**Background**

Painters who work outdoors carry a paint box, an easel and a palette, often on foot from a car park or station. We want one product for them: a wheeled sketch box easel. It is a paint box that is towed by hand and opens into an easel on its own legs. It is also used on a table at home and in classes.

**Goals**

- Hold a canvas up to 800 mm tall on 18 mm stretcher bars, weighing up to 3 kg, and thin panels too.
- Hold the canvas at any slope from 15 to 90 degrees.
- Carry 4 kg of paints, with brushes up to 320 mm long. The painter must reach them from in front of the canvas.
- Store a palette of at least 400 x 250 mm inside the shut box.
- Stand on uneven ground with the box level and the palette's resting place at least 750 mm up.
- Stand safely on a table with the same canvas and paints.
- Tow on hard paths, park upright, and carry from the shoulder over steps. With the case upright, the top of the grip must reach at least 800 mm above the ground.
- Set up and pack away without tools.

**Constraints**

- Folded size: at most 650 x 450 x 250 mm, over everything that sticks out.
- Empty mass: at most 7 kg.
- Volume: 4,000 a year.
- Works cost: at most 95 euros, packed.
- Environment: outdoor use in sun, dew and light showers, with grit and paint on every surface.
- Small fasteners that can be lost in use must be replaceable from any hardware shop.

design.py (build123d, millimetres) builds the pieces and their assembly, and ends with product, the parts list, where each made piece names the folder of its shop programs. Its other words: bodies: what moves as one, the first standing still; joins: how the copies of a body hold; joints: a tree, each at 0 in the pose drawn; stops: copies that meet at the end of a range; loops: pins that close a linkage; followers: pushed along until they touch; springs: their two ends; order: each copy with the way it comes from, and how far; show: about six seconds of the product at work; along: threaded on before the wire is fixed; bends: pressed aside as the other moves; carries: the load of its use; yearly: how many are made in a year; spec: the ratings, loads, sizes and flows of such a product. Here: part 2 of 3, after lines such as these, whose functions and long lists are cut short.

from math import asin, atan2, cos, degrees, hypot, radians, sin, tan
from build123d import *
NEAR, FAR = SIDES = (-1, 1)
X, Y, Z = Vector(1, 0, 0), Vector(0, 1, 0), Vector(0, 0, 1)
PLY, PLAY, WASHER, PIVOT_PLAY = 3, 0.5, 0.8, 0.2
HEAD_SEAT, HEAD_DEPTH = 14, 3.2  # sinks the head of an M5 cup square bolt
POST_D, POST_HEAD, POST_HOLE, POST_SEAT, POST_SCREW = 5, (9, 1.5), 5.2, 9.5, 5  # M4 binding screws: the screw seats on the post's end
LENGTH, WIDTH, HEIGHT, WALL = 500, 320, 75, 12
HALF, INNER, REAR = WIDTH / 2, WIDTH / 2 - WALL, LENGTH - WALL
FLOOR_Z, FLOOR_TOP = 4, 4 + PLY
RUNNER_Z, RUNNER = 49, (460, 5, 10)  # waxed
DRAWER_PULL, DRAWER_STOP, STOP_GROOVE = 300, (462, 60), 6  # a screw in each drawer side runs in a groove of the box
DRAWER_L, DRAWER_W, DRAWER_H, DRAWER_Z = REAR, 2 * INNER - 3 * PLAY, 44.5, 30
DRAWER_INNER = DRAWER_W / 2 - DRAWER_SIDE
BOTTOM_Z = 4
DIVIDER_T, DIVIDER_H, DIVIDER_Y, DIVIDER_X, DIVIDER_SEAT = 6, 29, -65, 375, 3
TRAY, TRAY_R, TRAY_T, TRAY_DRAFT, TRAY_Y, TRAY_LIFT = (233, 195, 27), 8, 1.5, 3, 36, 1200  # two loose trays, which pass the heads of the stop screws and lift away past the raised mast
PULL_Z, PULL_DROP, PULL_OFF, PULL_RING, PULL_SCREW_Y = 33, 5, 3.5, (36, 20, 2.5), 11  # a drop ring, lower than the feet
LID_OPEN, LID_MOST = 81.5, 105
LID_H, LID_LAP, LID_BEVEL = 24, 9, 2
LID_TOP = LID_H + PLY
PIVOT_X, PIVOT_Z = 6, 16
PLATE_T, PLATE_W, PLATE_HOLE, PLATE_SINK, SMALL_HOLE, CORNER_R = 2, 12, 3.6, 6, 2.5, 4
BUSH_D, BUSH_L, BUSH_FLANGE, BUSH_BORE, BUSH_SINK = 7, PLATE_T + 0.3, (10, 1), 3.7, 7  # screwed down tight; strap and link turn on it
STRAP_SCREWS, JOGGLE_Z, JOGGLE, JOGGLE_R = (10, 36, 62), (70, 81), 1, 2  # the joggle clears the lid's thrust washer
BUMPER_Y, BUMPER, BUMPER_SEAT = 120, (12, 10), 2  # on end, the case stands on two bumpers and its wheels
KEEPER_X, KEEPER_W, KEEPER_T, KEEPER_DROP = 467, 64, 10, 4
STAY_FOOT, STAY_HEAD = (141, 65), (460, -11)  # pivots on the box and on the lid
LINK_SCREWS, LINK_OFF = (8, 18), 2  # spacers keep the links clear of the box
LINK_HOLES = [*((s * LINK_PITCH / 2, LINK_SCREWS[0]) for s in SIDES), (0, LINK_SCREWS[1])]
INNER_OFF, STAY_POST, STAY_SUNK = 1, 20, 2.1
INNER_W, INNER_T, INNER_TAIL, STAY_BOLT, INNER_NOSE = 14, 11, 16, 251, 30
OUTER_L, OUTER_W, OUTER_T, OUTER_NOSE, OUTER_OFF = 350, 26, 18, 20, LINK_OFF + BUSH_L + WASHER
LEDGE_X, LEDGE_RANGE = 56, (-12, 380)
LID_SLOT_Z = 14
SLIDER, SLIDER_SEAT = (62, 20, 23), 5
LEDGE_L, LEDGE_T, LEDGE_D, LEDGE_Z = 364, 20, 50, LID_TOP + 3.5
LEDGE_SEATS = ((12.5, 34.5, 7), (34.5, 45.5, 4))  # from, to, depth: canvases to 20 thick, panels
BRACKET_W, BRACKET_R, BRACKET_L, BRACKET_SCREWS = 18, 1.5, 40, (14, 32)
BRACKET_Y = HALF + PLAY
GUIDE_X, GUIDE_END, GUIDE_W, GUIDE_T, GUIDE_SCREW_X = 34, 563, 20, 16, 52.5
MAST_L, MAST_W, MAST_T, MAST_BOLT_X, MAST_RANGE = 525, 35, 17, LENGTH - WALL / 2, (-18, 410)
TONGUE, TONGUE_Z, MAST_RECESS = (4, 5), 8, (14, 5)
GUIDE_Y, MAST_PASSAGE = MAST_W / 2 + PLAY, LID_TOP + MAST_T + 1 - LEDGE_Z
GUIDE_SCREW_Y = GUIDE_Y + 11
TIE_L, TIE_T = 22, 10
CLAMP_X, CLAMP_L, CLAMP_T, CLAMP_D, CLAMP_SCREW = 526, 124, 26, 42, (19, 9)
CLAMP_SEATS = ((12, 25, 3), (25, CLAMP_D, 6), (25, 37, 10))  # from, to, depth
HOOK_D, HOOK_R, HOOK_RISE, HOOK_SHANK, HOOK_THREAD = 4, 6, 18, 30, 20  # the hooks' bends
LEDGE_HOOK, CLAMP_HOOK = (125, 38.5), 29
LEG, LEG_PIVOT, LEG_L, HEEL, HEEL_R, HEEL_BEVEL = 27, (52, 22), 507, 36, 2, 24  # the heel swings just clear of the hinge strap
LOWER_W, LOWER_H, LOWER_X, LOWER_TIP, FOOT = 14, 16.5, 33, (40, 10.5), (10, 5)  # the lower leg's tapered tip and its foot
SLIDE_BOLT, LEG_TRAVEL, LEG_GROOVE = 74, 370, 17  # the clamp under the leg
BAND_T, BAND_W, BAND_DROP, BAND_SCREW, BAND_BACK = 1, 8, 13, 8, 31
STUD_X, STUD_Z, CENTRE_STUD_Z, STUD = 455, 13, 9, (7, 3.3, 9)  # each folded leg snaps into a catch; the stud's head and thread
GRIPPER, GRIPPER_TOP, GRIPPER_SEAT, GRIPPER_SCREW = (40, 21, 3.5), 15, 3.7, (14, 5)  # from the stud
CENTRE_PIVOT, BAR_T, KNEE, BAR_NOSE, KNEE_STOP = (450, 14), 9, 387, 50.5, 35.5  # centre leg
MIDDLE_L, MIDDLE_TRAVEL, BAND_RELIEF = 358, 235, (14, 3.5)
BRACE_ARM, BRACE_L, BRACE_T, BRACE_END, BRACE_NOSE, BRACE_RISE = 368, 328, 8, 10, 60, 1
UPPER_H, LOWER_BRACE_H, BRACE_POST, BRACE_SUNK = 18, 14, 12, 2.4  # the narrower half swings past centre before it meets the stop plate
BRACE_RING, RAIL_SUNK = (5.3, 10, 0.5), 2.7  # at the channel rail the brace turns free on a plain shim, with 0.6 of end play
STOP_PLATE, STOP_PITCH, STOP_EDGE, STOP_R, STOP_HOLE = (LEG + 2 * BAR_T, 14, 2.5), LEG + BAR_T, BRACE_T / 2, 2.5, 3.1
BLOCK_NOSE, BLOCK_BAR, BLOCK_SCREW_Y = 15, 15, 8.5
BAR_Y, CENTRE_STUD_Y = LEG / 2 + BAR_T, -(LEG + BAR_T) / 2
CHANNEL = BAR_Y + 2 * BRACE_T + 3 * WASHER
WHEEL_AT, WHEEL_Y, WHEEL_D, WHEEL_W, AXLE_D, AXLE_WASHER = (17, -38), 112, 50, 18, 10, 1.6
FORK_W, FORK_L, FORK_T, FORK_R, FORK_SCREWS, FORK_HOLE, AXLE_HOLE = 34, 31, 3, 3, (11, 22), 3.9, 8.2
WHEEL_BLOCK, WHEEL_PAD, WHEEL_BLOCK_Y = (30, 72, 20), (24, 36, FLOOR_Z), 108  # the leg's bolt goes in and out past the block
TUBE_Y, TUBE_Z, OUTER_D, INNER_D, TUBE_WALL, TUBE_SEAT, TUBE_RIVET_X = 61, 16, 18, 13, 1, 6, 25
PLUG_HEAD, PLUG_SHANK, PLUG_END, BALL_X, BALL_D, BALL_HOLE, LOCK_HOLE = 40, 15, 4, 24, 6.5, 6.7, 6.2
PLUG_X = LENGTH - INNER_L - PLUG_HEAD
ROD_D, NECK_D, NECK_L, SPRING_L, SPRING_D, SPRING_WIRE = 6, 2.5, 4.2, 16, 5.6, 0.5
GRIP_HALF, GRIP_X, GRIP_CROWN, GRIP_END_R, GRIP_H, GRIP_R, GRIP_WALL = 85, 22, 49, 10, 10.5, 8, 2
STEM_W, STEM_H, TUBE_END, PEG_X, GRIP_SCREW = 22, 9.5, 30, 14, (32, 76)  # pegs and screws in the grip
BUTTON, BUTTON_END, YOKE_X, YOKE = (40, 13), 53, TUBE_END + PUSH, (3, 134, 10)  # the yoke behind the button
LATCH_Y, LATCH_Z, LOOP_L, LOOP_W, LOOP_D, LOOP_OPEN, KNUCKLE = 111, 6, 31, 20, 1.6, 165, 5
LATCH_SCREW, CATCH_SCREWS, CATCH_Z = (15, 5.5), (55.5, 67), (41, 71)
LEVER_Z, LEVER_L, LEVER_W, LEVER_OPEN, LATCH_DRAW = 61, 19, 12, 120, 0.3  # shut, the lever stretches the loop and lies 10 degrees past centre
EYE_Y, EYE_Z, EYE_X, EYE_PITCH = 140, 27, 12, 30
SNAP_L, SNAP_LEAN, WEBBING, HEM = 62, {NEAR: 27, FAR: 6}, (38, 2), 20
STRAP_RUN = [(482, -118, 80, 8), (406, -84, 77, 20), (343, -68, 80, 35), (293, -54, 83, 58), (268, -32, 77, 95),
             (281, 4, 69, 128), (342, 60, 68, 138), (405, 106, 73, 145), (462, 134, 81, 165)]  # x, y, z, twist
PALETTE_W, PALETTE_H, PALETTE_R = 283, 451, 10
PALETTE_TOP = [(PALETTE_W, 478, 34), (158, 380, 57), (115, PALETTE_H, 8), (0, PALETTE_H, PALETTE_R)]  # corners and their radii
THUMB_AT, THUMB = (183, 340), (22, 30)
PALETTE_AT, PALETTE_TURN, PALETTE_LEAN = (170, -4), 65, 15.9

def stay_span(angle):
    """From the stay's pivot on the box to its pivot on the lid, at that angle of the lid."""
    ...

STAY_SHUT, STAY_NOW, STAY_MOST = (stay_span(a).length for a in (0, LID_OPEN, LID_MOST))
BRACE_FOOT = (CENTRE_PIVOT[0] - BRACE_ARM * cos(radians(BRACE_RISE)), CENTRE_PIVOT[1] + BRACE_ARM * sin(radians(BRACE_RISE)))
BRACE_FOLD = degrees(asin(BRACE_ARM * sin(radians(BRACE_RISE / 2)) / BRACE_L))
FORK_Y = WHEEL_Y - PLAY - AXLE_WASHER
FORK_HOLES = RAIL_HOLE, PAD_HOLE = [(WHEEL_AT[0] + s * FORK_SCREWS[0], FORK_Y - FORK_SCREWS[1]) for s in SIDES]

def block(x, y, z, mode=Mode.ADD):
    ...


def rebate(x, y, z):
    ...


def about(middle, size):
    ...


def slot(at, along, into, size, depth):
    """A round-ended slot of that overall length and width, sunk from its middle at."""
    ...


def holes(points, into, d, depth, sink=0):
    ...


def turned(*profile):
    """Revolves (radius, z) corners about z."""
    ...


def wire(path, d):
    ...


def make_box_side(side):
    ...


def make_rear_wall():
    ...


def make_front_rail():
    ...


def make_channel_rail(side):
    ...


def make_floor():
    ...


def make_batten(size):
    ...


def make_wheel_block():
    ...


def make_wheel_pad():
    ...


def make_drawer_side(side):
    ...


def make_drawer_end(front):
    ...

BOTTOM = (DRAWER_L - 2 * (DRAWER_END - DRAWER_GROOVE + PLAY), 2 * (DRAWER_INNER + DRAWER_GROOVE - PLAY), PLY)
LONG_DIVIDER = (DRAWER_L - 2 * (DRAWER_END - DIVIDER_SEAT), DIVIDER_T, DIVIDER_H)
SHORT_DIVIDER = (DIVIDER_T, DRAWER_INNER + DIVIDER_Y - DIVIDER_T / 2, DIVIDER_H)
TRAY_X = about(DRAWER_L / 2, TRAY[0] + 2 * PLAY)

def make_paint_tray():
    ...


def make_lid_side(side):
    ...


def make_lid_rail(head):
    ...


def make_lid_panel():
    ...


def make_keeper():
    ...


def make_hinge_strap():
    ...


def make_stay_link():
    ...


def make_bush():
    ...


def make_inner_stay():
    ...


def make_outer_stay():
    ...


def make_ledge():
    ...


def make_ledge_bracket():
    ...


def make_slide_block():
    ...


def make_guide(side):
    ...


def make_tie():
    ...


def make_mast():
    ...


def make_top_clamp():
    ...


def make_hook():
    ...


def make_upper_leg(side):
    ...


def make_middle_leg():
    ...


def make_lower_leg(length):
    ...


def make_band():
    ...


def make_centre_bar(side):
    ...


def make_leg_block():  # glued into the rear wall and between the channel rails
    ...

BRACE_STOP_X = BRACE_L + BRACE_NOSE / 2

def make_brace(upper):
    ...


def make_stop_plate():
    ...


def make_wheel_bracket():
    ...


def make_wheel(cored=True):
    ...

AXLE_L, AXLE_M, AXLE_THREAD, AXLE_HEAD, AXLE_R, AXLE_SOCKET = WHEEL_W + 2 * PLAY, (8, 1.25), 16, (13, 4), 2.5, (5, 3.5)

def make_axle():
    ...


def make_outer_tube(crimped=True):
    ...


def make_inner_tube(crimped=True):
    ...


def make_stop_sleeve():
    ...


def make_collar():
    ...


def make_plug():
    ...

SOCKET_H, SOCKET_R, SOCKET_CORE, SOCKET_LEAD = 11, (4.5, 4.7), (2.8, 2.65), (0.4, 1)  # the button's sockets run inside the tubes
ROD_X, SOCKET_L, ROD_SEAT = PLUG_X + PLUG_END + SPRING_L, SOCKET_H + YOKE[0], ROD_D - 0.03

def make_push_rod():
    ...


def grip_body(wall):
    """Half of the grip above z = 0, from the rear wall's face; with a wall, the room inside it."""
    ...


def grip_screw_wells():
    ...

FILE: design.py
def make_grip(top):
    screws = [(GRIP_SCREW[0], s * GRIP_SCREW[1], 0) for s in SIDES]
    with BuildPart() as room:
        add(grip_body(GRIP_WALL))
        with BuildSketch():
            with Locations(*screws):
                Circle(3.1 if top else 4.3)
            with Locations(*[(GRIP_X + 3, s * TUBE_Y) for s in SIDES]):  # saddles for the tubes
                Rectangle(1.4, STEM_W - 2)
            with Locations(*[(YOKE_X + YOKE[0], s * 28) for s in SIDES]):  # ribs that stop the button
                Rectangle(GRIP_CROWN - YOKE_X, 1.4, align=(Align.MIN, Align.CENTER))
        extrude(amount=GRIP_H, taper=-1, mode=Mode.SUBTRACT)
        with Locations(*[(PEG_X, s * TUBE_Y, ROD_D / 2 + 1) for s in SIDES]):
            Cone(1.95, 2.05, 5, align=(Align.CENTER, Align.CENTER, Align.MIN), mode=Mode.SUBTRACT)
    with BuildPart() as p:
        add(grip_body(0))
        add(room.part, mode=Mode.SUBTRACT)
        for s in SIDES:
            holes([(0, s * TUBE_Y, 0)], X, INNER_D, PEG_X - 4)
            holes([(PEG_X + 4, s * TUBE_Y, 0)], X, INNER_D, TUBE_END - PEG_X - 4)
        slot((YOKE_X + YOKE[0], 0, 0), Y, X, (BUTTON[0] + PLAY, BUTTON[1] + PLAY), GRIP_CROWN)
        if top:
            holes(screws, Z, 2.3, 7.5)
        else:
            holes(screws, Z, 3.2, GRIP_H)
            add(grip_screw_wells(), mode=Mode.SUBTRACT)
    return p.part


def make_button(cored=True, reamed=True):
    depth = BUTTON_END - YOKE_X
    with BuildPart() as p:  # the yoke's back at z = 0
        with BuildSketch():
            SlotOverall(*BUTTON)
        extrude(amount=depth, taper=0.7)
        fillet(p.edges().group_by(Axis.Z)[-1], 3)
        with BuildSketch():
            SlotOverall(*YOKE[1:])
        extrude(amount=YOKE[0], taper=1)
        with Locations(*[(s * TUBE_Y, 0, 0) for s in SIDES]):
            Cone(*SOCKET_R, SOCKET_H, align=(Align.CENTER, Align.CENTER, Align.MAX))
        if cored:
            with Locations(*[(s * TUBE_Y, 0, -SOCKET_H) for s in SIDES]):  # each rod, held next to its knurl, is pressed in flush with the yoke's front
                Cone(ROD_SEAT / 2 + SOCKET_LEAD[0], ROD_SEAT / 2, SOCKET_LEAD[1], align=(Align.CENTER, Align.CENTER, Align.MIN), mode=Mode.SUBTRACT)
                if reamed:
                    Cylinder(ROD_SEAT / 2, SOCKET_L, align=(Align.CENTER, Align.CENTER, Align.MIN), mode=Mode.SUBTRACT)
                else:
                    Cone(*SOCKET_CORE, SOCKET_L, align=(Align.CENTER, Align.CENTER, Align.MIN), mode=Mode.SUBTRACT)
            with BuildSketch():
                SlotOverall(BUTTON[0] - 4.5, BUTTON[1] - 4.5)
            extrude(amount=depth - 2.2, taper=0.7, mode=Mode.SUBTRACT)
            fillet(p.faces().filter_by(Axis.Z).sort_by(Axis.Z)[-2].edges(), 1)
    return p.part


def make_palette():
    with BuildPart() as p:
        with BuildSketch() as outline:
            corners = [(0, 0, PALETTE_R), (PALETTE_W, 0, PALETTE_R), *PALETTE_TOP]
            Polygon(*[c[:2] for c in corners], align=None)
            for x, y, r in corners:
                fillet(outline.vertices().sort_by_distance((x, y, 0))[0], r)
            with Locations(THUMB_AT):
                Ellipse(*THUMB, mode=Mode.SUBTRACT)
        extrude(amount=PLY)
    return p.part


# Bought parts

def make_wood_screw(d, length):
    with BuildPart() as p:
        turned((0, 0), (d, 0), (d / 2, -d / 2), (d / 2, 1.2 * d - length), (0.1, -length), (0, -length))
    return p.part


def make_pan_screw(d, length):
    with BuildPart() as p:
        turned((0, 0.83 * d), (0.64 * d, 0.83 * d), (0.95 * d, 0.48 * d), (0.95 * d, 0), (d / 2, 0), (d / 2, 0.8 * d - length), (0.1 * d, -length), (0, -length))
    return p.part


def make_bolt(d, length):
    with BuildPart() as p:  # DIN 603: cup head and square neck
        Cylinder(d / 2, length, align=(Align.CENTER, Align.CENTER, Align.MAX))
        Box(d, d, d / 2 + 1, align=(Align.CENTER, Align.CENTER, Align.MAX))
        Cylinder(1.5 * d - 1, d / 2 + 0.5, align=(Align.CENTER, Align.CENTER, Align.MIN))
        fillet(p.edges().group_by(Axis.Z)[-1], d / 2)
    return p.part


def make_ring(bore, outside, t):
    with BuildPart() as p:
        turned((bore / 2, 0), (outside / 2, 0), (outside / 2, t), (bore / 2, t))
    return p.part


def make_thumb_nut(d):
    with BuildPart() as p:
        turned((d / 2, 0), (d, 0), (d, 1.3 * d), (2 * d, 1.3 * d), (2 * d, 2.3 * d), (d / 2, 2.3 * d))
    return p.part


def make_wing_nut(d):
    with BuildPart() as p:
        with BuildSketch(Plane.XZ):
            wing = [(0.7 * d, 0.2 * d), (2.5 * d, 1.9 * d), (2.5 * d, 2.3 * d), (1.7 * d, 2.6 * d), (0.7 * d, 1.3 * d)]
            Polygon(*wing, align=None)
            mirror(about=Plane.YZ)
        extrude(amount=0.2 * d, both=True)
        turned((d / 2, 0), (d, 0), (0.8 * d, 1.3 * d), (d / 2, 1.3 * d))
    return p.part


def make_lock_nut(d):
    flats, body, high = {5: (8, 4.7, 6.2), 8: (13, 6.8, 9.2)}[d]
    with BuildPart() as p:
        with BuildSketch():
            RegularPolygon(flats / 2, 6, major_radius=False)
        extrude(amount=body)
        Cylinder(0.45 * flats, high, align=(Align.CENTER, Align.CENTER, Align.MIN))
        Hole(d / 2)
    return p.part


def make_post(d, length, bore=0):
    """Either half of a binding screw."""
    r, t = POST_HEAD[0] / 2, POST_HEAD[1]
    with BuildPart() as p:
        turned((0, t), (r - 1, t), (r, t / 2), (r, 0), (d / 2, 0), (d / 2, -length), (0, -length))
        if bore:
            holes([(0, 0, -length)], Z, bore, POST_SCREW + 2)
    return p.part


def make_blind_rivet():
    grip = PLY + TUBE_WALL + 0.3
    with BuildPart() as p:  # as set
        turned((0, 1.3), (2, 1.2), (4, 0), (2, 0), (2, -grip), (2.8, -grip - 0.5), (2.8, -grip - 1.5), (1.8, -grip - 3), (0, -grip - 3))
    return p.part


def make_foot(d, high):
    with BuildPart() as p:
        turned((0, 0), (d / 2, 0), (0.42 * d, -high), (0, -high))
    return p.part


def make_stud():
    d, high, thread = STUD
    with BuildPart() as p:
        turned((0, high), (d / 2, high), (d / 2, 0), (1.5, 0), (1.5, 2 - thread), (0.2, -thread), (0, -thread))
    return p.part


def make_gripper():
    with BuildPart() as p:  # from the stud, which enters from -y and stops at the slot's end
        with BuildSketch():
            with Locations((0, GRIPPER_TOP - GRIPPER[1] / 2)):
                RectangleRounded(*GRIPPER[:2], 3)
        extrude(amount=GRIPPER[2])
        rebate(about(0, 15), (-GRIPPER[1], GRIPPER_TOP - 2), (0, 2))  # room for the spring
        rebate(about(0, STUD[0] + PLAY), (-GRIPPER[1], STUD[0] / 2), (0, GRIPPER[2]))
        holes([(s * GRIPPER_SCREW[0], GRIPPER_SCREW[1], GRIPPER[2]) for s in SIDES], -Z, 2.8, GRIPPER[2], 5)
    return p.part


def make_gripper_spring():
    d, r, grip = 1.2, STUD[0] / 2 + 0.8, 0.7
    top = GRIPPER_TOP - 2 - d / 2 - r
    with BuildPart() as p:  # a hairpin, whose waist closes under the stud
        with BuildLine(Plane.XY.offset(2 - d / 2)) as path:
            for s in SIDES:
                FilletPolyline((s * (r + 1), -5.5), (s * (r - grip), -2.5), (s * r, 0), (s * r, top), radius=1.5)
            CenterArc((0, top), r, 0, 180)
        wire(path.wire(), d)
    return p.part


def make_pull_plate():
    with BuildPart() as p:  # from the ring's pivot
        block((PULL_OFF - 1.5, PULL_OFF), about(0, 2 * PULL_SCREW_Y + 8), (-5, 9))
        Cylinder(2.5, 12, rotation=(90, 0, 0))
        holes([(0, -PULL_RING[0], 0)], Y, PULL_RING[2] + 0.3, 2 * PULL_RING[0])
        holes([(PULL_OFF - 1.5, s * PULL_SCREW_Y, PULL_DROP) for s in SIDES], X, 2.8, 1.5, 5)
    return p.part


def make_ball():
    with BuildPart() as p:
        Sphere(BALL_D / 2)
    return p.part


def make_latch_base():
    rest, a = LID_H - 3 - LATCH_Z, radians(180 - LOOP_OPEN)
    with BuildPart() as p:  # on the lid's head rail, from the loop's pivot
        block((-KNUCKLE, 1.5 - KNUCKLE), about(0, LOOP_W + 2), (-4, rest))
        block((-KNUCKLE, (rest - 1.5) * tan(a) - LOOP_D / 2 / cos(a)), about(0, LOOP_W + 2), (rest - 1.5, rest))  # the open loop lies here
        block((-KNUCKLE, 0), about(0, LEVER_W), about(0, 4))
        Cylinder(2.5, LEVER_W, rotation=(90, 0, 0))
        holes([(0, -LOOP_W, 0)], Y, LOOP_D + 0.2, 2 * LOOP_W)
        holes([(1.5 - KNUCKLE, s * LATCH_SCREW[1], LATCH_SCREW[0] - LATCH_Z) for s in SIDES], -X, 2.8, 1.5, 5)
    return p.part


def make_loop(width, length, d):
    with BuildPart() as p:  # as it hangs
        with BuildSketch(Plane.YZ, mode=Mode.PRIVATE) as outline:
            RectangleRounded(width, length, 3, align=(Align.CENTER, Align.MAX))
        wire(outline.sketch.wire(), d)
    return p.part


def make_catch():
    with BuildPart() as p:  # on the rear wall's face
        block((0, 1.5), about(0, LOOP_W + 2), CATCH_Z)
        for s in SIDES:
            block((0, KNUCKLE + 2.5), (s * (LEVER_W / 2 + 0.2), s * (LEVER_W / 2 + 1.7)), (LEVER_Z - 4, CATCH_Z[1] - 2))
        with Locations((KNUCKLE, 0, LEVER_Z)):
            Cylinder(1, LEVER_W + 2, rotation=(90, 0, 0))
        holes([(1.5, 0, z) for z in CATCH_SCREWS], -X, 3.3, 1.5, 6)
    return p.part


def make_lever():
    tooth = HEIGHT + LATCH_Z - LOOP_L + LOOP_D / 2 - LATCH_DRAW - LEVER_Z
    with BuildPart() as p:  # from its pivot; the loop drops over its tail and is drawn down by the tooth
        with BuildSketch(Plane.XZ):
            Polygon((-2.5, 0), (1.5 - KNUCKLE, tooth), (-1.2, tooth), (-1.2, tooth - 3), (1.5, -LEVER_L), (3.5, -LEVER_L), (2.5, tooth), (2.5, 0), align=None)
            Circle(2.5)
            Circle(1.1, mode=Mode.SUBTRACT)
        extrude(amount=LEVER_W / 2, both=True)
        holes([(KNUCKLE, 0, CATCH_SCREWS[0] - LEVER_Z)], -X, 6.4, 2 * KNUCKLE)
    return p.part

def make_strap_eye():
    with BuildPart() as p:  # on the rear wall's face
        with BuildSketch(Plane.YZ):
            SlotOverall(EYE_PITCH + 12, 12, rotation=90)
        extrude(amount=2)
        block((2, 4.5), about(0, 12), about(0, 7))
        with Locations((EYE_X - 5, 0, 0)):
            Torus(5, 1.2)
        holes([(2, 0, z) for z in about(0, EYE_PITCH)], -X, 3.3, 2, 6)
    return p.part


def make_snap_hook():
    neck = SNAP_L - 22
    with BuildPart() as p:  # from the eye, along z to the bar that takes the webbing
        with BuildSketch(Plane.XZ, mode=Mode.PRIVATE) as hook:
            with Locations((0, neck / 2 - 1.15)):
                Trapezoid(neck + 2.3, 6.4, 90, rotation=90)
            fillet(hook.vertices(), 3.1)
        wire(hook.sketch.wire(), 1.6)
        with BuildSketch(Plane.YZ, mode=Mode.PRIVATE) as loop:
            Polygon((0, neck - 1), (WEBBING[0] / 2 + 9, SNAP_L), (-WEBBING[0] / 2 - 9, SNAP_L), align=None)
            fillet(loop.vertices(), 2.5)
        wire(loop.sketch.wire(), 1.6)
        with Locations((0, 0, neck)):
            Sphere(2.6)
    return p.part


def snap_place(side):
    return Pos(LENGTH + EYE_X, side * EYE_Y, EYE_Z) * Rot(0, SNAP_LEAN[side], 0)


def strap_planes():
    """Across the webbing, from the near hook to the far one."""
    first, last = ((snap_place(s) * Pos(0, 0, SNAP_L)).position - X * 2 for s in SIDES)
    points = [first, first - X * 14, *(Vector(row[:3]) for row in STRAP_RUN), last - X * 14, last]
    ways = [-X, (points[2] - first), *(b - a for a, b in zip(points[1:], points[3:])), X]
    twists = [0, 2, *(row[3] for row in STRAP_RUN), 179, 180]
    return [Plane(p, w.cross(Z).rotate(Axis((0, 0, 0), w), -t), w) for p, w, t in zip(points, ways, twists)]


def make_webbing():
    with BuildPart() as p:
        for plane in strap_planes():
            with BuildSketch(plane):
                Rectangle(*WEBBING)
        loft()
        with Locations(*[snap_place(s) * Pos(0, 0, SNAP_L) for s in SIDES]):  # sewn round the hooks
            Cylinder(3, WEBBING[0] + 0.4, rotation=(90, 0, 0))
        with Locations(*[(snap_place(s) * Pos(0, 0, SNAP_L)).position + Vector(-HEM / 2, 0, 1) for s in SIDES]):
            Box(HEM, WEBBING[0] + 0.2, 2 * WEBBING[1] - 0.4)
        with Locations(*[snap_place(s) * Pos(0, 0, SNAP_L) for s in SIDES]):
            Cylinder(0.9, WEBBING[0] + 1, rotation=(90, 0, 0), mode=Mode.SUBTRACT)
    return p.part

def make_slider():
    with BuildPart() as p:  # the webbing runs along z, under two bars and over a third
        Box(WEBBING[0] + 7, 7, 16)
        fillet(p.edges().filter_by(Axis.Y), 3)
        Box(WEBBING[0] + 2.5, 3, 16, mode=Mode.SUBTRACT)
        rebate(about(0, WEBBING[0] + 2.5), (0, -4), about(0, 11))
        for s in SIDES:
            rebate(about(0, WEBBING[0] + 2.5), (0, 4), (s * 1.5, s * 8))
    return p.part


# Places

def at(point, way, across=None):
    """At that point with z along way."""
    return Plane(point, across or (Y if abs(way.X) > 0.5 else X), way).location


def out(side, x, y, z):
    """On a side face, with z pointing out of it."""
    return at((x, side * y, z), side * Y)


# The box stands on its wheels and on its rear edge.
REACH = (LENGTH - WHEEL_AT[0], -WHEEL_AT[1])
TILT = degrees(atan2(REACH[1], REACH[0]) + asin(WHEEL_D / 2 / hypot(*REACH)))
BOX = Pos(0, 0, LENGTH * sin(radians(TILT))) * Rot(0, TILT, 0)
LID = BOX * Pos(PIVOT_X, 0, HEIGHT + PIVOT_Z) * Rot(0, -LID_OPEN, 0) * Pos(-PIVOT_X, 0, -PIVOT_Z)
DRAWER, GRIP = BOX * Pos(0, 0, DRAWER_Z), BOX * Pos(LENGTH, 0, TUBE_Z)
LEDGE, CLAMP = LID * Pos(LEDGE_X, 0, LEDGE_Z), LID * Pos(CLAMP_X, 0, LID_TOP + MAST_T)
STAY = {s: BOX * at((STAY_FOOT[0], s * HALF, STAY_FOOT[1]), s * Y, stay_span(LID_OPEN)) for s in SIDES}
CENTRE = BOX * Pos(CENTRE_PIVOT[0], 0, CENTRE_PIVOT[1])
LEGS = [*(BOX * Pos(LEG_PIVOT[0], s * (HALF + LEG / 2), LEG_PIVOT[1]) for s in SIDES), CENTRE * Pos(-KNEE, 0, 0)]
LEG_LENGTHS, GROOVE_Z = (LEG_L, LEG_L, MIDDLE_L), LEG / 2 - LEG_GROOVE
UPPER_BRACE = BOX * Pos(BRACE_FOOT[0], CHANNEL - WASHER - BRACE_T, BRACE_FOOT[1]) * Rot(0, BRACE_RISE / 2 + BRACE_FOLD, 0)
LOWER_BRACE = CENTRE * Pos(-BRACE_ARM, BAR_Y + WASHER + BRACE_T, 0) * Rot(0, BRACE_RISE / 2 - BRACE_FOLD, 0)
STOPS = [CENTRE * at((-KNEE - KNEE_STOP, 0, -LEG / 2), -Z, -Y), UPPER_BRACE * Pos(BRACE_STOP_X, BRACE_T / 2, UPPER_H / 2)]
BRACE_POSTS = [UPPER_BRACE * out(FAR, BRACE_L, BRACE_T - BRACE_SUNK, 0), LOWER_BRACE * out(FAR, 0, -BRACE_SUNK, 0), UPPER_BRACE * out(FAR, 0, BRACE_POST + BRACE_SUNK, 0)]
BRACE_RINGS = [p * Pos(0, 0, BRACE_SUNK - BRACE_T - WASHER) for p in BRACE_POSTS]
STAY_POSTS = [STAY[s] * at((0, 0, STAY_SUNK - WALL), -Z) for s in SIDES]
BUSHES = [*(LID * out(s, PIVOT_X, HALF + WASHER + BUSH_L + BUSH_FLANGE[1], PIVOT_Z) for s in SIDES), *(STAY[s] * at((STAY_NOW, 0, LINK_OFF - BUSH_FLANGE[1]), -Z) for s in SIDES)]
GRIPPERS = [*(BOX * at((STUD_X, s * (HALF - GRIPPER_SEAT), STUD_Z), s * Y, -s * X) for s in SIDES), BOX * at((WALL - GRIPPER_SEAT, CENTRE_STUD_Y, CENTRE_STUD_Z), X)]
STUDS = [*(BOX * at((STUD_X, s * HALF, STUD_Z), -s * Y) for s in SIDES), BOX * at((CENTRE_PIVOT[0] - KNEE - BAR_NOSE, CENTRE_STUD_Y, CENTRE_STUD_Z), -X)]
PULL = DRAWER * Pos(-PULL_OFF, 0, PULL_Z - PULL_DROP)
TRAYS = [DRAWER * Pos(x, TRAY_Y, BOTTOM_Z + PLY + TRAY[2]) * Rot(180, 0, 0) for x in TRAY_X]
LEVERS = [BOX * Pos(LENGTH + KNUCKLE, s * LATCH_Y, LEVER_Z) for s in SIDES]
TUBES = [BOX * Pos(0, s * TUBE_Y, TUBE_Z) for s in SIDES]
AXLES = [BOX * out(s, WHEEL_AT[0], FORK_Y + AXLE_WASHER, WHEEL_AT[1]) for s in SIDES]
LATCHES = [LID * Pos(LENGTH + KNUCKLE, s * LATCH_Y, LATCH_Z) for s in SIDES]
HOOKS = [*(LEDGE * at((LEDGE_T / 2 - LEDGE_SEATS[1][2], s * LEDGE_HOOK[0], LEDGE_HOOK[1]), X, -s * Y) for s in SIDES), CLAMP * at((CLAMP_SEATS[2][2], 0, CLAMP_HOOK), -X)]
HOOK_GRIPS = (*[LEDGE_T - LEDGE_SEATS[1][2]] * 2, CLAMP_T - CLAMP_SEATS[2][2])
PALETTE = BOX * Pos(*PALETTE_AT, HEIGHT) * Rot(0, 0, PALETTE_TURN) * Rot(90 - PALETTE_LEAN, 0, 0)
FLIP = {NEAR: Rot(0, 0, 0), FAR: Rot(0, 0, 180)}

if __name__ == "__main__":
    screw25x10, screw3x10, pan22, post_screw = make_wood_screw(2.5, 10), make_wood_screw(3, 10), make_pan_screw(2.2, 6.5), make_post(4, POST_SCREW)
    washer4, washer5, wide_washer = make_ring(4.3, 9, WASHER), make_ring(5.3, 10, 1), make_ring(5.3, 15, 1.2)
    thumb_nut, wing_nut, band = make_thumb_nut(5), make_wing_nut(5), make_band()
    assembly = Compound(children=[
        BOX * Pos(0, -HALF, 0) * make_box_side(NEAR),  # Near side-1
        BOX * Pos(0, HALF, 0) * make_box_side(FAR),  # Far side-1
        BOX * Pos(REAR, 0, 0) * make_rear_wall(),  # Rear wall-1
        BOX * make_front_rail(),  # Front rail-1
        BOX * Pos(0, -CHANNEL, 0) * make_channel_rail(NEAR),  # Near channel rail-1
        BOX * Pos(0, CHANNEL, 0) * make_channel_rail(FAR),  # Far channel rail-1
        *[BOX * Pos(0, 0, FLOOR_Z + PLY / 2) * Rot(90 - 90 * s, 0, 0) * make_floor() for s in SIDES],  # Floor
        *[BOX * Pos(LENGTH / 2, s * (INNER - RUNNER[1] / 2), RUNNER_Z) * make_batten(RUNNER) for s in SIDES],  # Runner
        *[BOX * Pos(WALL + WHEEL_BLOCK[0] / 2, s * WHEEL_BLOCK_Y, FLOOR_TOP + WHEEL_BLOCK[2] / 2) * make_wheel_block() for s in SIDES],  # Wheel block
        *[BOX * Pos(0, 0, FLOOR_Z / 2) * Rot(90 - 90 * s, 0, 0) * make_wheel_pad() for s in SIDES],  # Wheel pad
        *[BOX * Pos(WHEEL_AT[0], s * FORK_Y, 0) * FLIP[s] * make_wheel_bracket() for s in SIDES],  # Wheel bracket
        *[BOX * at((x, s * y, -FORK_T), -Z) * make_pan_screw(3.5, 25) for s in SIDES for x, y in FORK_HOLES],  # Wheel screw
        *[a * Pos(0, 0, PLAY) * make_wheel() for a in AXLES],  # Wheel
        *[a * make_axle() for a in AXLES],  # Axle
        *[a * Pos(0, 0, -AXLE_WASHER) * make_ring(8.4, 16, AXLE_WASHER) for a in AXLES],  # Axle washer
        *[a * at((0, 0, -AXLE_WASHER - FORK_T), -Z) * make_lock_nut(AXLE_M[0]) for a in AXLES],  # Axle nut

        DRAWER * make_drawer_end(True),  # Drawer front-1
        DRAWER * Pos(DRAWER_L, 0, 0) * make_drawer_end(False),  # Drawer back-1
        DRAWER * Pos(0, -DRAWER_W / 2, 0) * make_drawer_side(NEAR),  # Near drawer side-1
        DRAWER * Pos(0, DRAWER_W / 2, 0) * make_drawer_side(FAR),  # Far drawer side-1
        DRAWER * Pos(DRAWER_L / 2, 0, BOTTOM_Z + PLY / 2) * make_batten(BOTTOM),  # Drawer bottom-1
        DRAWER * Pos(DRAWER_L / 2, DIVIDER_Y, BOTTOM_Z + PLY + DIVIDER_H / 2) * make_batten(LONG_DIVIDER),  # Long divider-1
        DRAWER * Pos(DIVIDER_X, SHORT_DIVIDER[1] / 2 - DRAWER_INNER, BOTTOM_Z + PLY + DIVIDER_H / 2) * make_batten(SHORT_DIVIDER),  # Short divider-1
        PULL * make_pull_plate(),  # Drawer pull-1
        PULL * make_loop(*PULL_RING),  # Pull ring-1
        *[DRAWER * at((-1.5, s * PULL_SCREW_Y, PULL_Z), -X) * screw25x10 for s in SIDES],  # Pull screw
        *[BOX * at((DRAWER_STOP[0], s * DRAWER_INNER, DRAWER_STOP[1]), -s * Y) * make_pan_screw(3.5, 16) for s in SIDES],  # Drawer stop screw
        *[t * make_paint_tray() for t in TRAYS],  # Paint tray

        LID * Pos(0, -HALF, 0) * make_lid_side(NEAR),  # Near lid side-1
        LID * Pos(0, HALF, 0) * make_lid_side(FAR),  # Far lid side-1
        LID * make_lid_rail(False),  # Lid foot rail-1
        LID * Pos(REAR, 0, 0) * make_lid_rail(True),  # Lid head rail-1
        LID * Pos(0, 0, LID_H) * make_lid_panel(),  # Lid panel-1
        LID * Pos(KEEPER_X, 0, 0) * make_keeper(),  # Drawer keeper-1
        *[BOX * Pos(PIVOT_X, s * HALF, 0) * FLIP[s] * make_hinge_strap() for s in SIDES],  # Hinge strap
        *[BOX * out(s, PIVOT_X, HALF + PLATE_T, z) * screw3x10 for s in SIDES for z in STRAP_SCREWS[1:]],  # Hinge screw
        *[BOX * out(s, PIVOT_X, HALF + PLATE_T, STRAP_SCREWS[0]) * make_wood_screw(3, 30) for s in SIDES],  # Corner screw
        *[b * make_bush() for b in BUSHES],  # Pivot bush
        *[b * Pos(0, 0, -BUSH_FLANGE[1] - BUSH_L - WASHER) * washer4 for b in BUSHES],  # Pivot washer
        *[b * make_wood_screw(3.5, 30) for b in BUSHES[:2]],  # Lid pivot
        *[LID * at((BUMPER_SEAT, s * BUMPER_Y, PIVOT_Z), X) * make_foot(*BUMPER) for s in SIDES],  # Bumper

        *[LID * Pos(STAY_HEAD[0], s * (HALF + LINK_OFF), 0) * FLIP[s] * make_stay_link() for s in SIDES],  # Stay link
        *[LID * out(s, STAY_HEAD[0] + x, HALF, z) * make_ring(3.2, 9, LINK_OFF) for s in SIDES for x, z in LINK_HOLES],  # Link spacer
        *[LID * out(s, STAY_HEAD[0] + x, HALF + LINK_OFF + PLATE_T, z) * make_wood_screw(3, 14) for s in SIDES for x, z in LINK_HOLES],  # Link screw
        *[b * make_wood_screw(3.5, 20) for b in BUSHES[2:]],  # Stay head screw
        *[STAY[s] * Pos(STAY_NOW, 0, OUTER_OFF) * make_outer_stay() for s in SIDES],  # Outer stay
        *[STAY[s] * Pos(0, 0, INNER_OFF) * make_inner_stay() for s in SIDES],  # Inner stay
        *[STAY[s] * washer5 for s in SIDES],  # Stay spacer
        *[p * make_post(POST_D, STAY_POST, 4) for p in STAY_POSTS],  # Stay post
        *[p * at((0, 0, -STAY_POST), -Z) * post_screw for p in STAY_POSTS],  # Stay foot screw
        *[STAY[s] * at((STAY_BOLT, 0, INNER_OFF + HEAD_DEPTH), -Z) * make_bolt(5, 30) for s in SIDES],  # Stay bolt
        *[STAY[s] * Pos(STAY_BOLT, 0, OUTER_OFF + OUTER_T) * wide_washer for s in SIDES],  # Stay washer
        *[STAY[s] * Pos(STAY_BOLT, 0, OUTER_OFF + OUTER_T + 1.2) * thumb_nut for s in SIDES],  # Stay nut

        LEDGE * make_ledge(),  # Ledge-1
        *[LEDGE * Pos(0, s * BRACKET_Y, 0) * FLIP[s] * make_ledge_bracket() for s in SIDES],  # Ledge bracket
        *[LEDGE * at((0, s * (BRACKET_Y - y), -PLATE_T), -Z) * make_wood_screw(3, 12) for s in SIDES for y in BRACKET_SCREWS],  # Bracket screw
        *[LID * Pos(LEDGE_X, s * INNER, 0) * FLIP[s] * make_slide_block() for s in SIDES],  # Slide block
        *[LID * at((LEDGE_X, s * (INNER - SLIDER[1] + SLIDER_SEAT), LID_SLOT_Z), -s * Y) * make_bolt(5, 40) for s in SIDES],  # Ledge bolt
        *[LID * out(s, LEDGE_X, BRACKET_Y + PLATE_T, LID_SLOT_Z) * thumb_nut for s in SIDES],  # Ledge nut
        LID * Pos(0, -GUIDE_Y, LID_TOP) * make_guide(NEAR),  # Near guide-1
        LID * Pos(0, GUIDE_Y, LID_TOP) * make_guide(FAR),  # Far guide-1
        *[LID * at((GUIDE_SCREW_X, s * GUIDE_SCREW_Y, LID_TOP), -Z) * make_wood_screw(3, 30) for s in SIDES],  # Guide screw
        LID * Pos(GUIDE_END - TIE_L / 2, 0, LID_TOP) * make_tie(),  # Guide tie-1
        *[LID * at((GUIDE_END - TIE_L / 2, s * GUIDE_SCREW_Y, LID_TOP - TIE_T), -Z) * make_wood_screw(3, 20) for s in SIDES],  # Tie screw
        LID * Pos(0, 0, LID_TOP) * make_mast(),  # Mast-1
        CLAMP * make_top_clamp(),  # Top clamp-1
        *[CLAMP * at((CLAMP_SCREW[0], s * CLAMP_SCREW[1], -MAST_T), -Z) * make_wood_screw(3.5, 35) for s in SIDES],  # Clamp screw
        LID * Pos(MAST_BOLT_X, 0, LID_TOP + MAST_T - MAST_RECESS[1]) * make_bolt(5, 50),  # Mast bolt-1
        LID * at((MAST_BOLT_X, 0, 0), -Z) * washer5,  # Mast washer-1
        LID * at((MAST_BOLT_X, 0, -1), -Z) * thumb_nut,  # Mast nut-1
        *[h * make_hook() for h in HOOKS],  # Canvas hook
        *[h * at((0, 0, -grip), -Z) * make_thumb_nut(4) for h, grip in zip(HOOKS, HOOK_GRIPS)],  # Hook nut

        LEGS[0] * make_upper_leg(NEAR),  # Near leg-1
        LEGS[1] * make_upper_leg(FAR),  # Far leg-1
        LEGS[2] * make_middle_leg(),  # Middle leg-1
        *[leg * Pos(0, 0, GROOVE_Z) * make_lower_leg(LEG_L) for leg in LEGS[:2]],  # Lower leg
        LEGS[2] * Pos(0, 0, GROOVE_Z) * make_lower_leg(MIDDLE_L),  # Centre lower leg-1

        *[leg * at((n - FOOT[1], 0, GROOVE_Z + LOWER_H / 2), -X) * make_foot(*FOOT) for leg, n in zip(LEGS, LEG_LENGTHS)],  # Foot
        *[leg * Pos(n - BAND_BACK, 0, LEG / 2) * band for leg, n in zip(LEGS, LEG_LENGTHS)],  # Leg band
        *[leg * out(s, n - BAND_BACK, LEG / 2 + BAND_T, LEG / 2 + BAND_T - BAND_SCREW) * pan22 for leg, n in zip(LEGS, LEG_LENGTHS) for s in SIDES],  # Band screw
        *[leg * Pos(SLIDE_BOLT, 0, GROOVE_Z + LOWER_H - HEAD_DEPTH) * make_bolt(5, 30) for leg in LEGS],  # Slide bolt
        *[leg * at((SLIDE_BOLT, 0, -LEG / 2), -Z) * wide_washer for leg in LEGS],  # Slide washer
        *[leg * at((SLIDE_BOLT, 0, -LEG / 2 - 1.2), -Z) * wing_nut for leg in LEGS],  # Slide nut
        *[p * make_stud() for p in STUDS],  # Leg stud
        *[g * make_gripper() for g in GRIPPERS],  # Leg catch
        *[g * make_gripper_spring() for g in GRIPPERS],  # Leg catch spring
        *[g * Pos(s * GRIPPER_SCREW[0], GRIPPER_SCREW[1], GRIPPER[2]) * screw25x10 for g in GRIPPERS for s in SIDES],  # Leg catch screw
        *[BOX * at((LEG_PIVOT[0], s * INNER, LEG_PIVOT[1]), -s * Y) * make_bolt(6, 50) for s in SIDES],  # Leg bolt
        *[BOX * out(s, LEG_PIVOT[0], HALF + LEG, LEG_PIVOT[1]) * make_ring(6.4, 18, 1.6) for s in SIDES],  # Leg washer
        *[BOX * out(s, LEG_PIVOT[0], HALF + LEG + 1.6, LEG_PIVOT[1]) * make_wing_nut(6) for s in SIDES],  # Leg nut

        CENTRE * make_leg_block(),  # Leg block-1
        *[BOX * at((LENGTH, s * BLOCK_SCREW_Y, CENTRE_PIVOT[1]), X) * make_wood_screw(3.5, 35) for s in SIDES],  # Block screw
        CENTRE * Pos(0, -LEG / 2, 0) * make_centre_bar(NEAR),  # Near centre bar-1
        CENTRE * Pos(0, LEG / 2, 0) * make_centre_bar(FAR),  # Far centre bar-1
        *[CENTRE * out(FAR, x, BAR_Y, 0) * make_bolt(5, 55) for x in (0, -KNEE)],  # Centre bolt
        *[CENTRE * out(NEAR, x, BAR_Y, 0) * wide_washer for x in (0, -KNEE)],  # Centre washer
        CENTRE * out(NEAR, 0, BAR_Y + 1.2, 0) * make_lock_nut(5),  # Centre lock nut-1
        CENTRE * out(NEAR, -KNEE, BAR_Y + 1.2, 0) * wing_nut,  # Centre nut-1
        UPPER_BRACE * make_brace(True),  # Upper brace-1
        LOWER_BRACE * make_brace(False),  # Lower brace-1
        *[p * make_post(POST_D, BRACE_POST, 4) for p in BRACE_POSTS],  # Brace post
        *[p * at((0, 0, -BRACE_POST), -Z) * post_screw for p in BRACE_POSTS],  # Brace screw
        *[p * make_ring(*BRACE_RING) for p in BRACE_RINGS[:2]],  # Brace washer

        BRACE_RINGS[2] * make_ring(*BRACE_RING),  # Brace shim-1
        *[p * make_stop_plate() for p in STOPS],  # Stop plate
        *[STOPS[0] * Pos(x, 0, STOP_PLATE[2]) * make_pan_screw(2.9, 19) for x in about(0, STOP_PITCH)],  # Knee screw
        *[STOPS[1] * Pos(x, 0, STOP_PLATE[2]) * make_pan_screw(2.2, 13) for x in about(0, STOP_PITCH)],  # Stop screw

        *[t * make_outer_tube() for t in TUBES],  # Outer tube
        *[t * at((TUBE_RIVET_X, 0, FLOOR_Z - TUBE_Z), -Z) * make_blind_rivet() for t in TUBES],  # Tube rivet
        *[t * at((LENGTH, 0, 0), X) * make_collar() for t in TUBES],  # Collar
        *[t * Pos(LENGTH, 0, 0) * make_inner_tube() for t in TUBES],  # Inner tube
        *[t * at((PLUG_X + PLUG_HEAD, 0, 0), X) * make_stop_sleeve() for t in TUBES],  # Stop sleeve
        *[t * at((PLUG_X, 0, 0), X, -Z) * make_plug() for t in TUBES],  # Lock plug
        *[t * at((PLUG_X + PLUG_END, 0, 0), X) * make_ring(SPRING_D - 2 * SPRING_WIRE, SPRING_D, SPRING_L) for t in TUBES],  # Lock spring
        *[t * Pos(PLUG_X + BALL_X, 0, (ROD_D + BALL_D) / 2) * make_ball() for t in TUBES],  # Lock ball
        *[t * at((ROD_X, 0, 0), X) * make_push_rod() for t in TUBES],  # Push rod
        GRIP * at((YOKE_X, 0, 0), X) * make_button(),  # Button-1
        GRIP * make_grip(True),  # Grip top-1
        GRIP * Rot(180, 0, 0) * make_grip(False),  # Grip bottom-1
        *[GRIP * at((GRIP_SCREW[0], s * GRIP_SCREW[1], -3), -Z) * make_pan_screw(2.9, 9.5) for s in SIDES],  # Grip screw

        *[p * make_latch_base() for p in LATCHES],  # Latch base
        *[p * Rot(0, -LOOP_OPEN, 0) * make_loop(LOOP_W, LOOP_L, LOOP_D) for p in LATCHES],  # Latch loop
        *[p * at((1.5 - KNUCKLE, s * LATCH_SCREW[1], LATCH_SCREW[0] - LATCH_Z), X) * screw25x10 for p in LATCHES for s in SIDES],  # Latch screw
        *[BOX * Pos(LENGTH, s * LATCH_Y, 0) * make_catch() for s in SIDES],  # Catch
        *[p * make_lever() for p in LEVERS],  # Catch lever
        *[BOX * at((LENGTH + 1.5, s * LATCH_Y, z), X) * screw3x10 for s in SIDES for z in CATCH_SCREWS],  # Catch screw
        *[BOX * Pos(LENGTH, s * EYE_Y, EYE_Z) * make_strap_eye() for s in SIDES],  # Strap eye
        *[BOX * at((LENGTH + 2, s * EYE_Y, z), X) * screw3x10 for s in SIDES for z in about(EYE_Z, EYE_PITCH)],  # Eye screw
        *[BOX * snap_place(s) * make_snap_hook() for s in SIDES],  # Snap hook
        BOX * make_webbing(),  # Webbing-1
        BOX * strap_planes()[3].location * make_slider(),  # Strap slider-1
        PALETTE * make_palette(),  # Palette-1
    ])


def spot(frame, x=0, y=0, z=0):
    return list((frame * Pos(x, y, z)).position)


def way(frame, x=0, y=0, z=0):
    return list(Vector(spot(frame, x, y, z)) - frame.position)


def nth(k, *names):
    return [f"{name}-{k}" for name in names]


def every(count, *names):
    return [f"{name}-{k + 1}" for name in names for k in range(count)]


def made(material, finish, *names):
    return {name: {"folder": name.lower().replace(" ", "_"), "material": material, "finish": finish} for name in names}


def bought(kind, *names, finish="brass", **more):
    return {name: {"bought": kind, "finish": finish, **more} for name in names}


def cup_bolt(d, length, name):
    thread = {"male": True, "d": d, "pitch": {5: 0.8, 6: 1}[d], "from": [0, 0, -d / 2 - 1], "to": [0, 0, -length]}
    return bought(f"cup square bolt DIN 603 M{d}x{length}", name, material="steel", threads=[thread])


def binding(kind, *names, length=0):
    """A binding post of that length, or without one its screw."""
    start, end = (-length, POST_SCREW + 2 - length) if length else (0, -POST_SCREW)
    return bought(kind, *names, material="steel", threads=[{"male": not length, "d": 4, "pitch": 0.7, "from": [0, 0, start], "to": [0, 0, end]}])


def joint(name, kind, on, point, axis, span=None, **more):
    return {"name": name, "type": kind, "on": on, "moves": name, "at": point, "axis": axis, **({"range": list(span)} if span else {}), **more}


def stop(name, value, *between):
    return {"joint": name, "at": value, "between": list(between)}


def put(copies, frame=BOX, side=Z, travel=60):
    return {"put": copies if isinstance(copies, list) else [copies], "from": way(frame, *side), "travel": travel}


def group(name, first, steps, frame, side, travel):
    return [{"group": name, "steps": [{"put": [first]}, *steps]}, put("@" + name, frame, side, travel)]


def glued(first, *others):
    return [[first, other, "glue"] for other in others]


HANDS = ((1, NEAR, "near"), (2, FAR, "far"))
STRAP_UNIT = "shoulder strap, 38 mm webbing with slider and snap hooks"
STRAP_AWAY = 130
BRACE_PIVOT, LEG_CATCH = ("Brace post", "Brace screw", "Brace washer"), ("Leg catch", "Leg catch spring")
TO_STOP = ((BRACE_NOSE + STOP_PLATE[0]) / 2, UPPER_H / 2)  # from the brace's knee to the end of its stop plate
BRACE_OPEN = 180 - 2 * BRACE_FOLD + degrees(atan2(TO_STOP[1], TO_STOP[0]) - asin(LOWER_BRACE_H / 2 / hypot(*TO_STOP)))
TO_STRAP = (PIVOT_X - LEG_PIVOT[0], LEG_PIVOT[1] - STRAP_SCREWS[0])  # swung on past its seat, a side leg meets the hinge strap
LEG_MOST = degrees(atan2(TO_STRAP[1], TO_STRAP[0]) - asin((LEG + PLATE_W) / 2 / hypot(*TO_STRAP)))

pieces = {
    **made("beech", "beech", "Near side", "Far side", "Rear wall", "Front rail", "Near channel rail", "Far channel rail", "Runner", "Wheel block",
           "Drawer front", "Drawer back", "Near drawer side", "Far drawer side", "Long divider", "Short divider", "Near lid side", "Far lid side", "Lid foot rail",
           "Lid head rail", "Drawer keeper", "Outer stay", "Inner stay", "Ledge", "Slide block", "Near guide", "Far guide", "Guide tie", "Mast",
           "Top clamp", "Near leg", "Far leg", "Middle leg", "Lower leg", "Centre lower leg", "Near centre bar", "Far centre bar",
           "Upper brace", "Lower brace"),
    **made("plywood", "beech", "Floor", "Wheel pad", "Leg block", "Drawer bottom", "Palette"),
    **made("plywood", "teak", "Lid panel"),
    **made("steel DC01", "brass", "Hinge strap", "Stay link", "Ledge bracket", "Leg band", "Stop plate"),
    **made("steel DC01", "zinc steel", "Wheel bracket"),
    **made("brass C360", "brass", "Pivot bush"),
    **made("cold-heading steel C10C", "brass", "Canvas hook"),
    **made("cold-heading steel C10C", "zinc steel", "Axle"),
    **made("aluminium 6063-T6", "aluminium", "Outer tube", "Inner tube", "Push rod"),
    **made("PP", "black plastic", "Wheel", "Collar", "Paint tray"),
    **made("ABS", "black plastic", "Grip top", "Grip bottom", "Button"),
    **made("PVC", "black plastic", "Stop sleeve"),
    **made("acetal (POM)", "black plastic", "Lock plug"),
    **made("stainless steel 304", "stainless steel", "Lock spring"),
    **bought("WOOD 2.5x10", "Latch screw", "Pull screw", "Leg catch screw"),
    **bought("WOOD 3x10", "Hinge screw", "Catch screw", "Eye screw"),
    **bought("WOOD 3x12", "Bracket screw"),
    **bought("WOOD 3x14", "Link screw"),
    **bought("WOOD 3x20", "Tie screw"),
    **bought("WOOD 3x30", "Guide screw", "Corner screw"),
    **bought("WOOD 3.5x20", "Stay head screw"),
    **bought("WOOD 3.5x30", "Lid pivot"),
    **bought("WOOD 3.5x35", "Clamp screw"),
    **bought("WOOD 3.5x35", "Block screw", finish="blackened steel"),
    **bought("TAPPING 2.2x6.5", "Band screw"),
    **bought("TAPPING 2.2x13", "Stop screw"),
    **bought("TAPPING 2.9x19", "Knee screw"),
    **bought("TAPPING 2.9x9.5", "Grip screw", finish="blackened steel"),
    **bought("TAPPING 3.5x16", "Drawer stop screw"),
    **bought("blind rivet ISO 15977 4x8", "Tube rivet", finish="aluminium", material="aluminium", set=True),
    **bought("TAPPING 3.5x25", "Wheel screw", finish="zinc steel"),
    **binding(f"binding post M4, {POST_D} x {STAY_POST}", "Stay post", length=STAY_POST),
    **binding(f"binding post M4, {POST_D} x {BRACE_POST}", "Brace post", length=BRACE_POST),
    **binding(f"screw for a binding post, M4 x {POST_SCREW}, with thread lock", "Stay foot screw", "Brace screw"),
    **bought("drop ring pull", "Drawer pull", "Pull ring", material="steel"),
    **bought("spring catch for a 7 mm stud", "Leg catch", material="steel"),
    **bought("spring catch for a 7 mm stud", "Leg catch spring", finish="steel", material="spring steel", flexible=True),
    **bought("7 mm catch stud with wood thread", "Leg stud", material="steel", threads=[{"male": True, "d": 3, "pitch": -1.35, "from": [0, 0, 0], "to": [0, 0, -STUD[2]]}]),
    **cup_bolt(5, 30, "Stay bolt"), **cup_bolt(5, 30, "Slide bolt"), **cup_bolt(5, 40, "Ledge bolt"),
    **cup_bolt(5, 50, "Mast bolt"), **cup_bolt(5, 55, "Centre bolt"), **cup_bolt(6, 50, "Leg bolt"),
    **bought("DIN466 M4", "Hook nut"),
    **bought("DIN466 M5", "Stay nut", "Ledge nut", "Mast nut"),
    **bought("DIN315 M5", "Slide nut", "Centre nut"),
    **bought("DIN315 M6", "Leg nut"),
    **bought("ISO7040 M5", "Centre lock nut"),  # set once, to a light drag: the catch and the brace hold the leg
    **bought("ISO7040 M8", "Axle nut", finish="zinc steel"),
    **bought("ISO7089 M4", "Pivot washer"),
    **bought("ISO7089 M5", "Stay spacer", "Mast washer"),
    **bought("ISO7089 M8", "Axle washer", finish="zinc steel"),
    **bought("DIN137 M5", "Brace washer"),
    **bought("shim washer {} x {} x {}".format(*BRACE_RING), "Brace shim", material="steel"),
    **bought(f"spacer washer 3.2 x 9 x {LINK_OFF}", "Link spacer", material="steel"),
    **bought("wide washer DIN 9021 M5", "Stay washer", "Slide washer", "Centre washer", material="steel"),
    **bought("wide washer DIN 9021 M6", "Leg washer", material="steel"),
    **bought(f"BALL {BALL_D}", "Lock ball", finish="steel"),
    **bought("FOOT {}x{}".format(*FOOT), "Foot", finish="black rubber"),
    **bought("FOOT {}x{}".format(*BUMPER), "Bumper", finish="black rubber"),
    **bought(f"case latch, {LOOP_L} mm loop", "Latch base", material="steel"),
    **bought(f"case latch, {LOOP_L} mm loop", "Latch loop", material="spring steel", flexible=True),
    **bought("over-centre catch for a case latch", "Catch", "Catch lever", material="steel"),
    **bought("eye plate with ring", "Strap eye", material="steel"),
    **bought(STRAP_UNIT, "Snap hook", material="spring steel", flexible=True),
    **bought(STRAP_UNIT, "Strap slider", material="steel"),
    **bought(STRAP_UNIT, "Webbing", finish="#5a3636 fabric", material="fabric", grams=35),
}
pieces["Outer tube"]["set"] = pieces["Inner tube"]["set"] = True
pieces["Axle"]["threads"] = [{"male": True, "d": AXLE_M[0], "pitch": AXLE_M[1], "from": [0, 0, -1.5], "to": [0, 0, -AXLE_THREAD]}]
pieces["Canvas hook"]["threads"] = [{"male": True, "d": HOOK_D, "pitch": 0.7, "from": [0, 0, -HOOK_SHANK], "to": [0, 0, HOOK_THREAD - HOOK_SHANK]}]


def lower_leg(k):
    return [f"Lower leg-{k}" if k < 3 else "Centre lower leg-1", *nth(k, "Foot", "Slide bolt", "Slide washer", "Slide nut")]


def band_of(k):
    return [f"Leg band-{k}", f"Band screw-{2 * k - 1}", f"Band screw-{2 * k}"]


bodies = {
    "box": ["Rear wall-1"],
    "drawer": [*nth(1, "Drawer front", "Drawer back", "Near drawer side", "Far drawer side", "Drawer bottom", "Long divider", "Short divider", "Drawer pull"),
               *every(2, "Pull screw", "Drawer stop screw")],
    "pull": ["Pull ring-1"],
    "front tray": ["Paint tray-1"],
    "rear tray": ["Paint tray-2"],
    "lid": [*nth(1, "Near lid side", "Far lid side", "Lid foot rail", "Lid head rail", "Lid panel", "Drawer keeper", "Mast bolt", "Mast washer", "Mast nut"),
            *every(2, "Lid pivot", "Pivot bush", "Pivot washer", "Bumper", "Stay link", "Latch base"), *every(6, "Link spacer", "Link screw"), *every(4, "Latch screw")],
    "ledge": [*nth(1, "Ledge", "Near guide", "Far guide", "Guide tie"), *every(4, "Bracket screw"),
              *every(2, "Ledge bracket", "Slide block", "Ledge bolt", "Ledge nut", "Guide screw", "Tie screw", "Canvas hook", "Hook nut")],
    "mast": ["Mast-1", "Top clamp-1", *every(2, "Clamp screw"), *nth(3, "Canvas hook", "Hook nut")],
    "centre leg": [*nth(1, "Near centre bar", "Far centre bar", "Stop plate", "Centre lock nut", "Centre nut"), *every(2, "Centre bolt", "Centre washer", "Knee screw"),
                   "Leg stud-3", *nth(2, *BRACE_PIVOT)],
    "knee": ["Middle leg-1", *band_of(3)],
    "centre foot": lower_leg(3),
    "brace": ["Upper brace-1", "Stop plate-2", *every(2, "Stop screw"), *nth(1, *BRACE_PIVOT), *nth(3, "Brace post", "Brace screw"), "Brace shim-1"],
    "brace knee": ["Lower brace-1"],
    "handle": ["Grip top-1", "Grip bottom-1", *every(2, "Inner tube", "Stop sleeve", "Lock plug", "Lock spring", "Grip screw")],
    "button": ["Button-1", *every(2, "Push rod")],
    "strap": ["Webbing-1", "Strap slider-1", *every(2, "Snap hook")],
    "palette": ["Palette-1"],
}
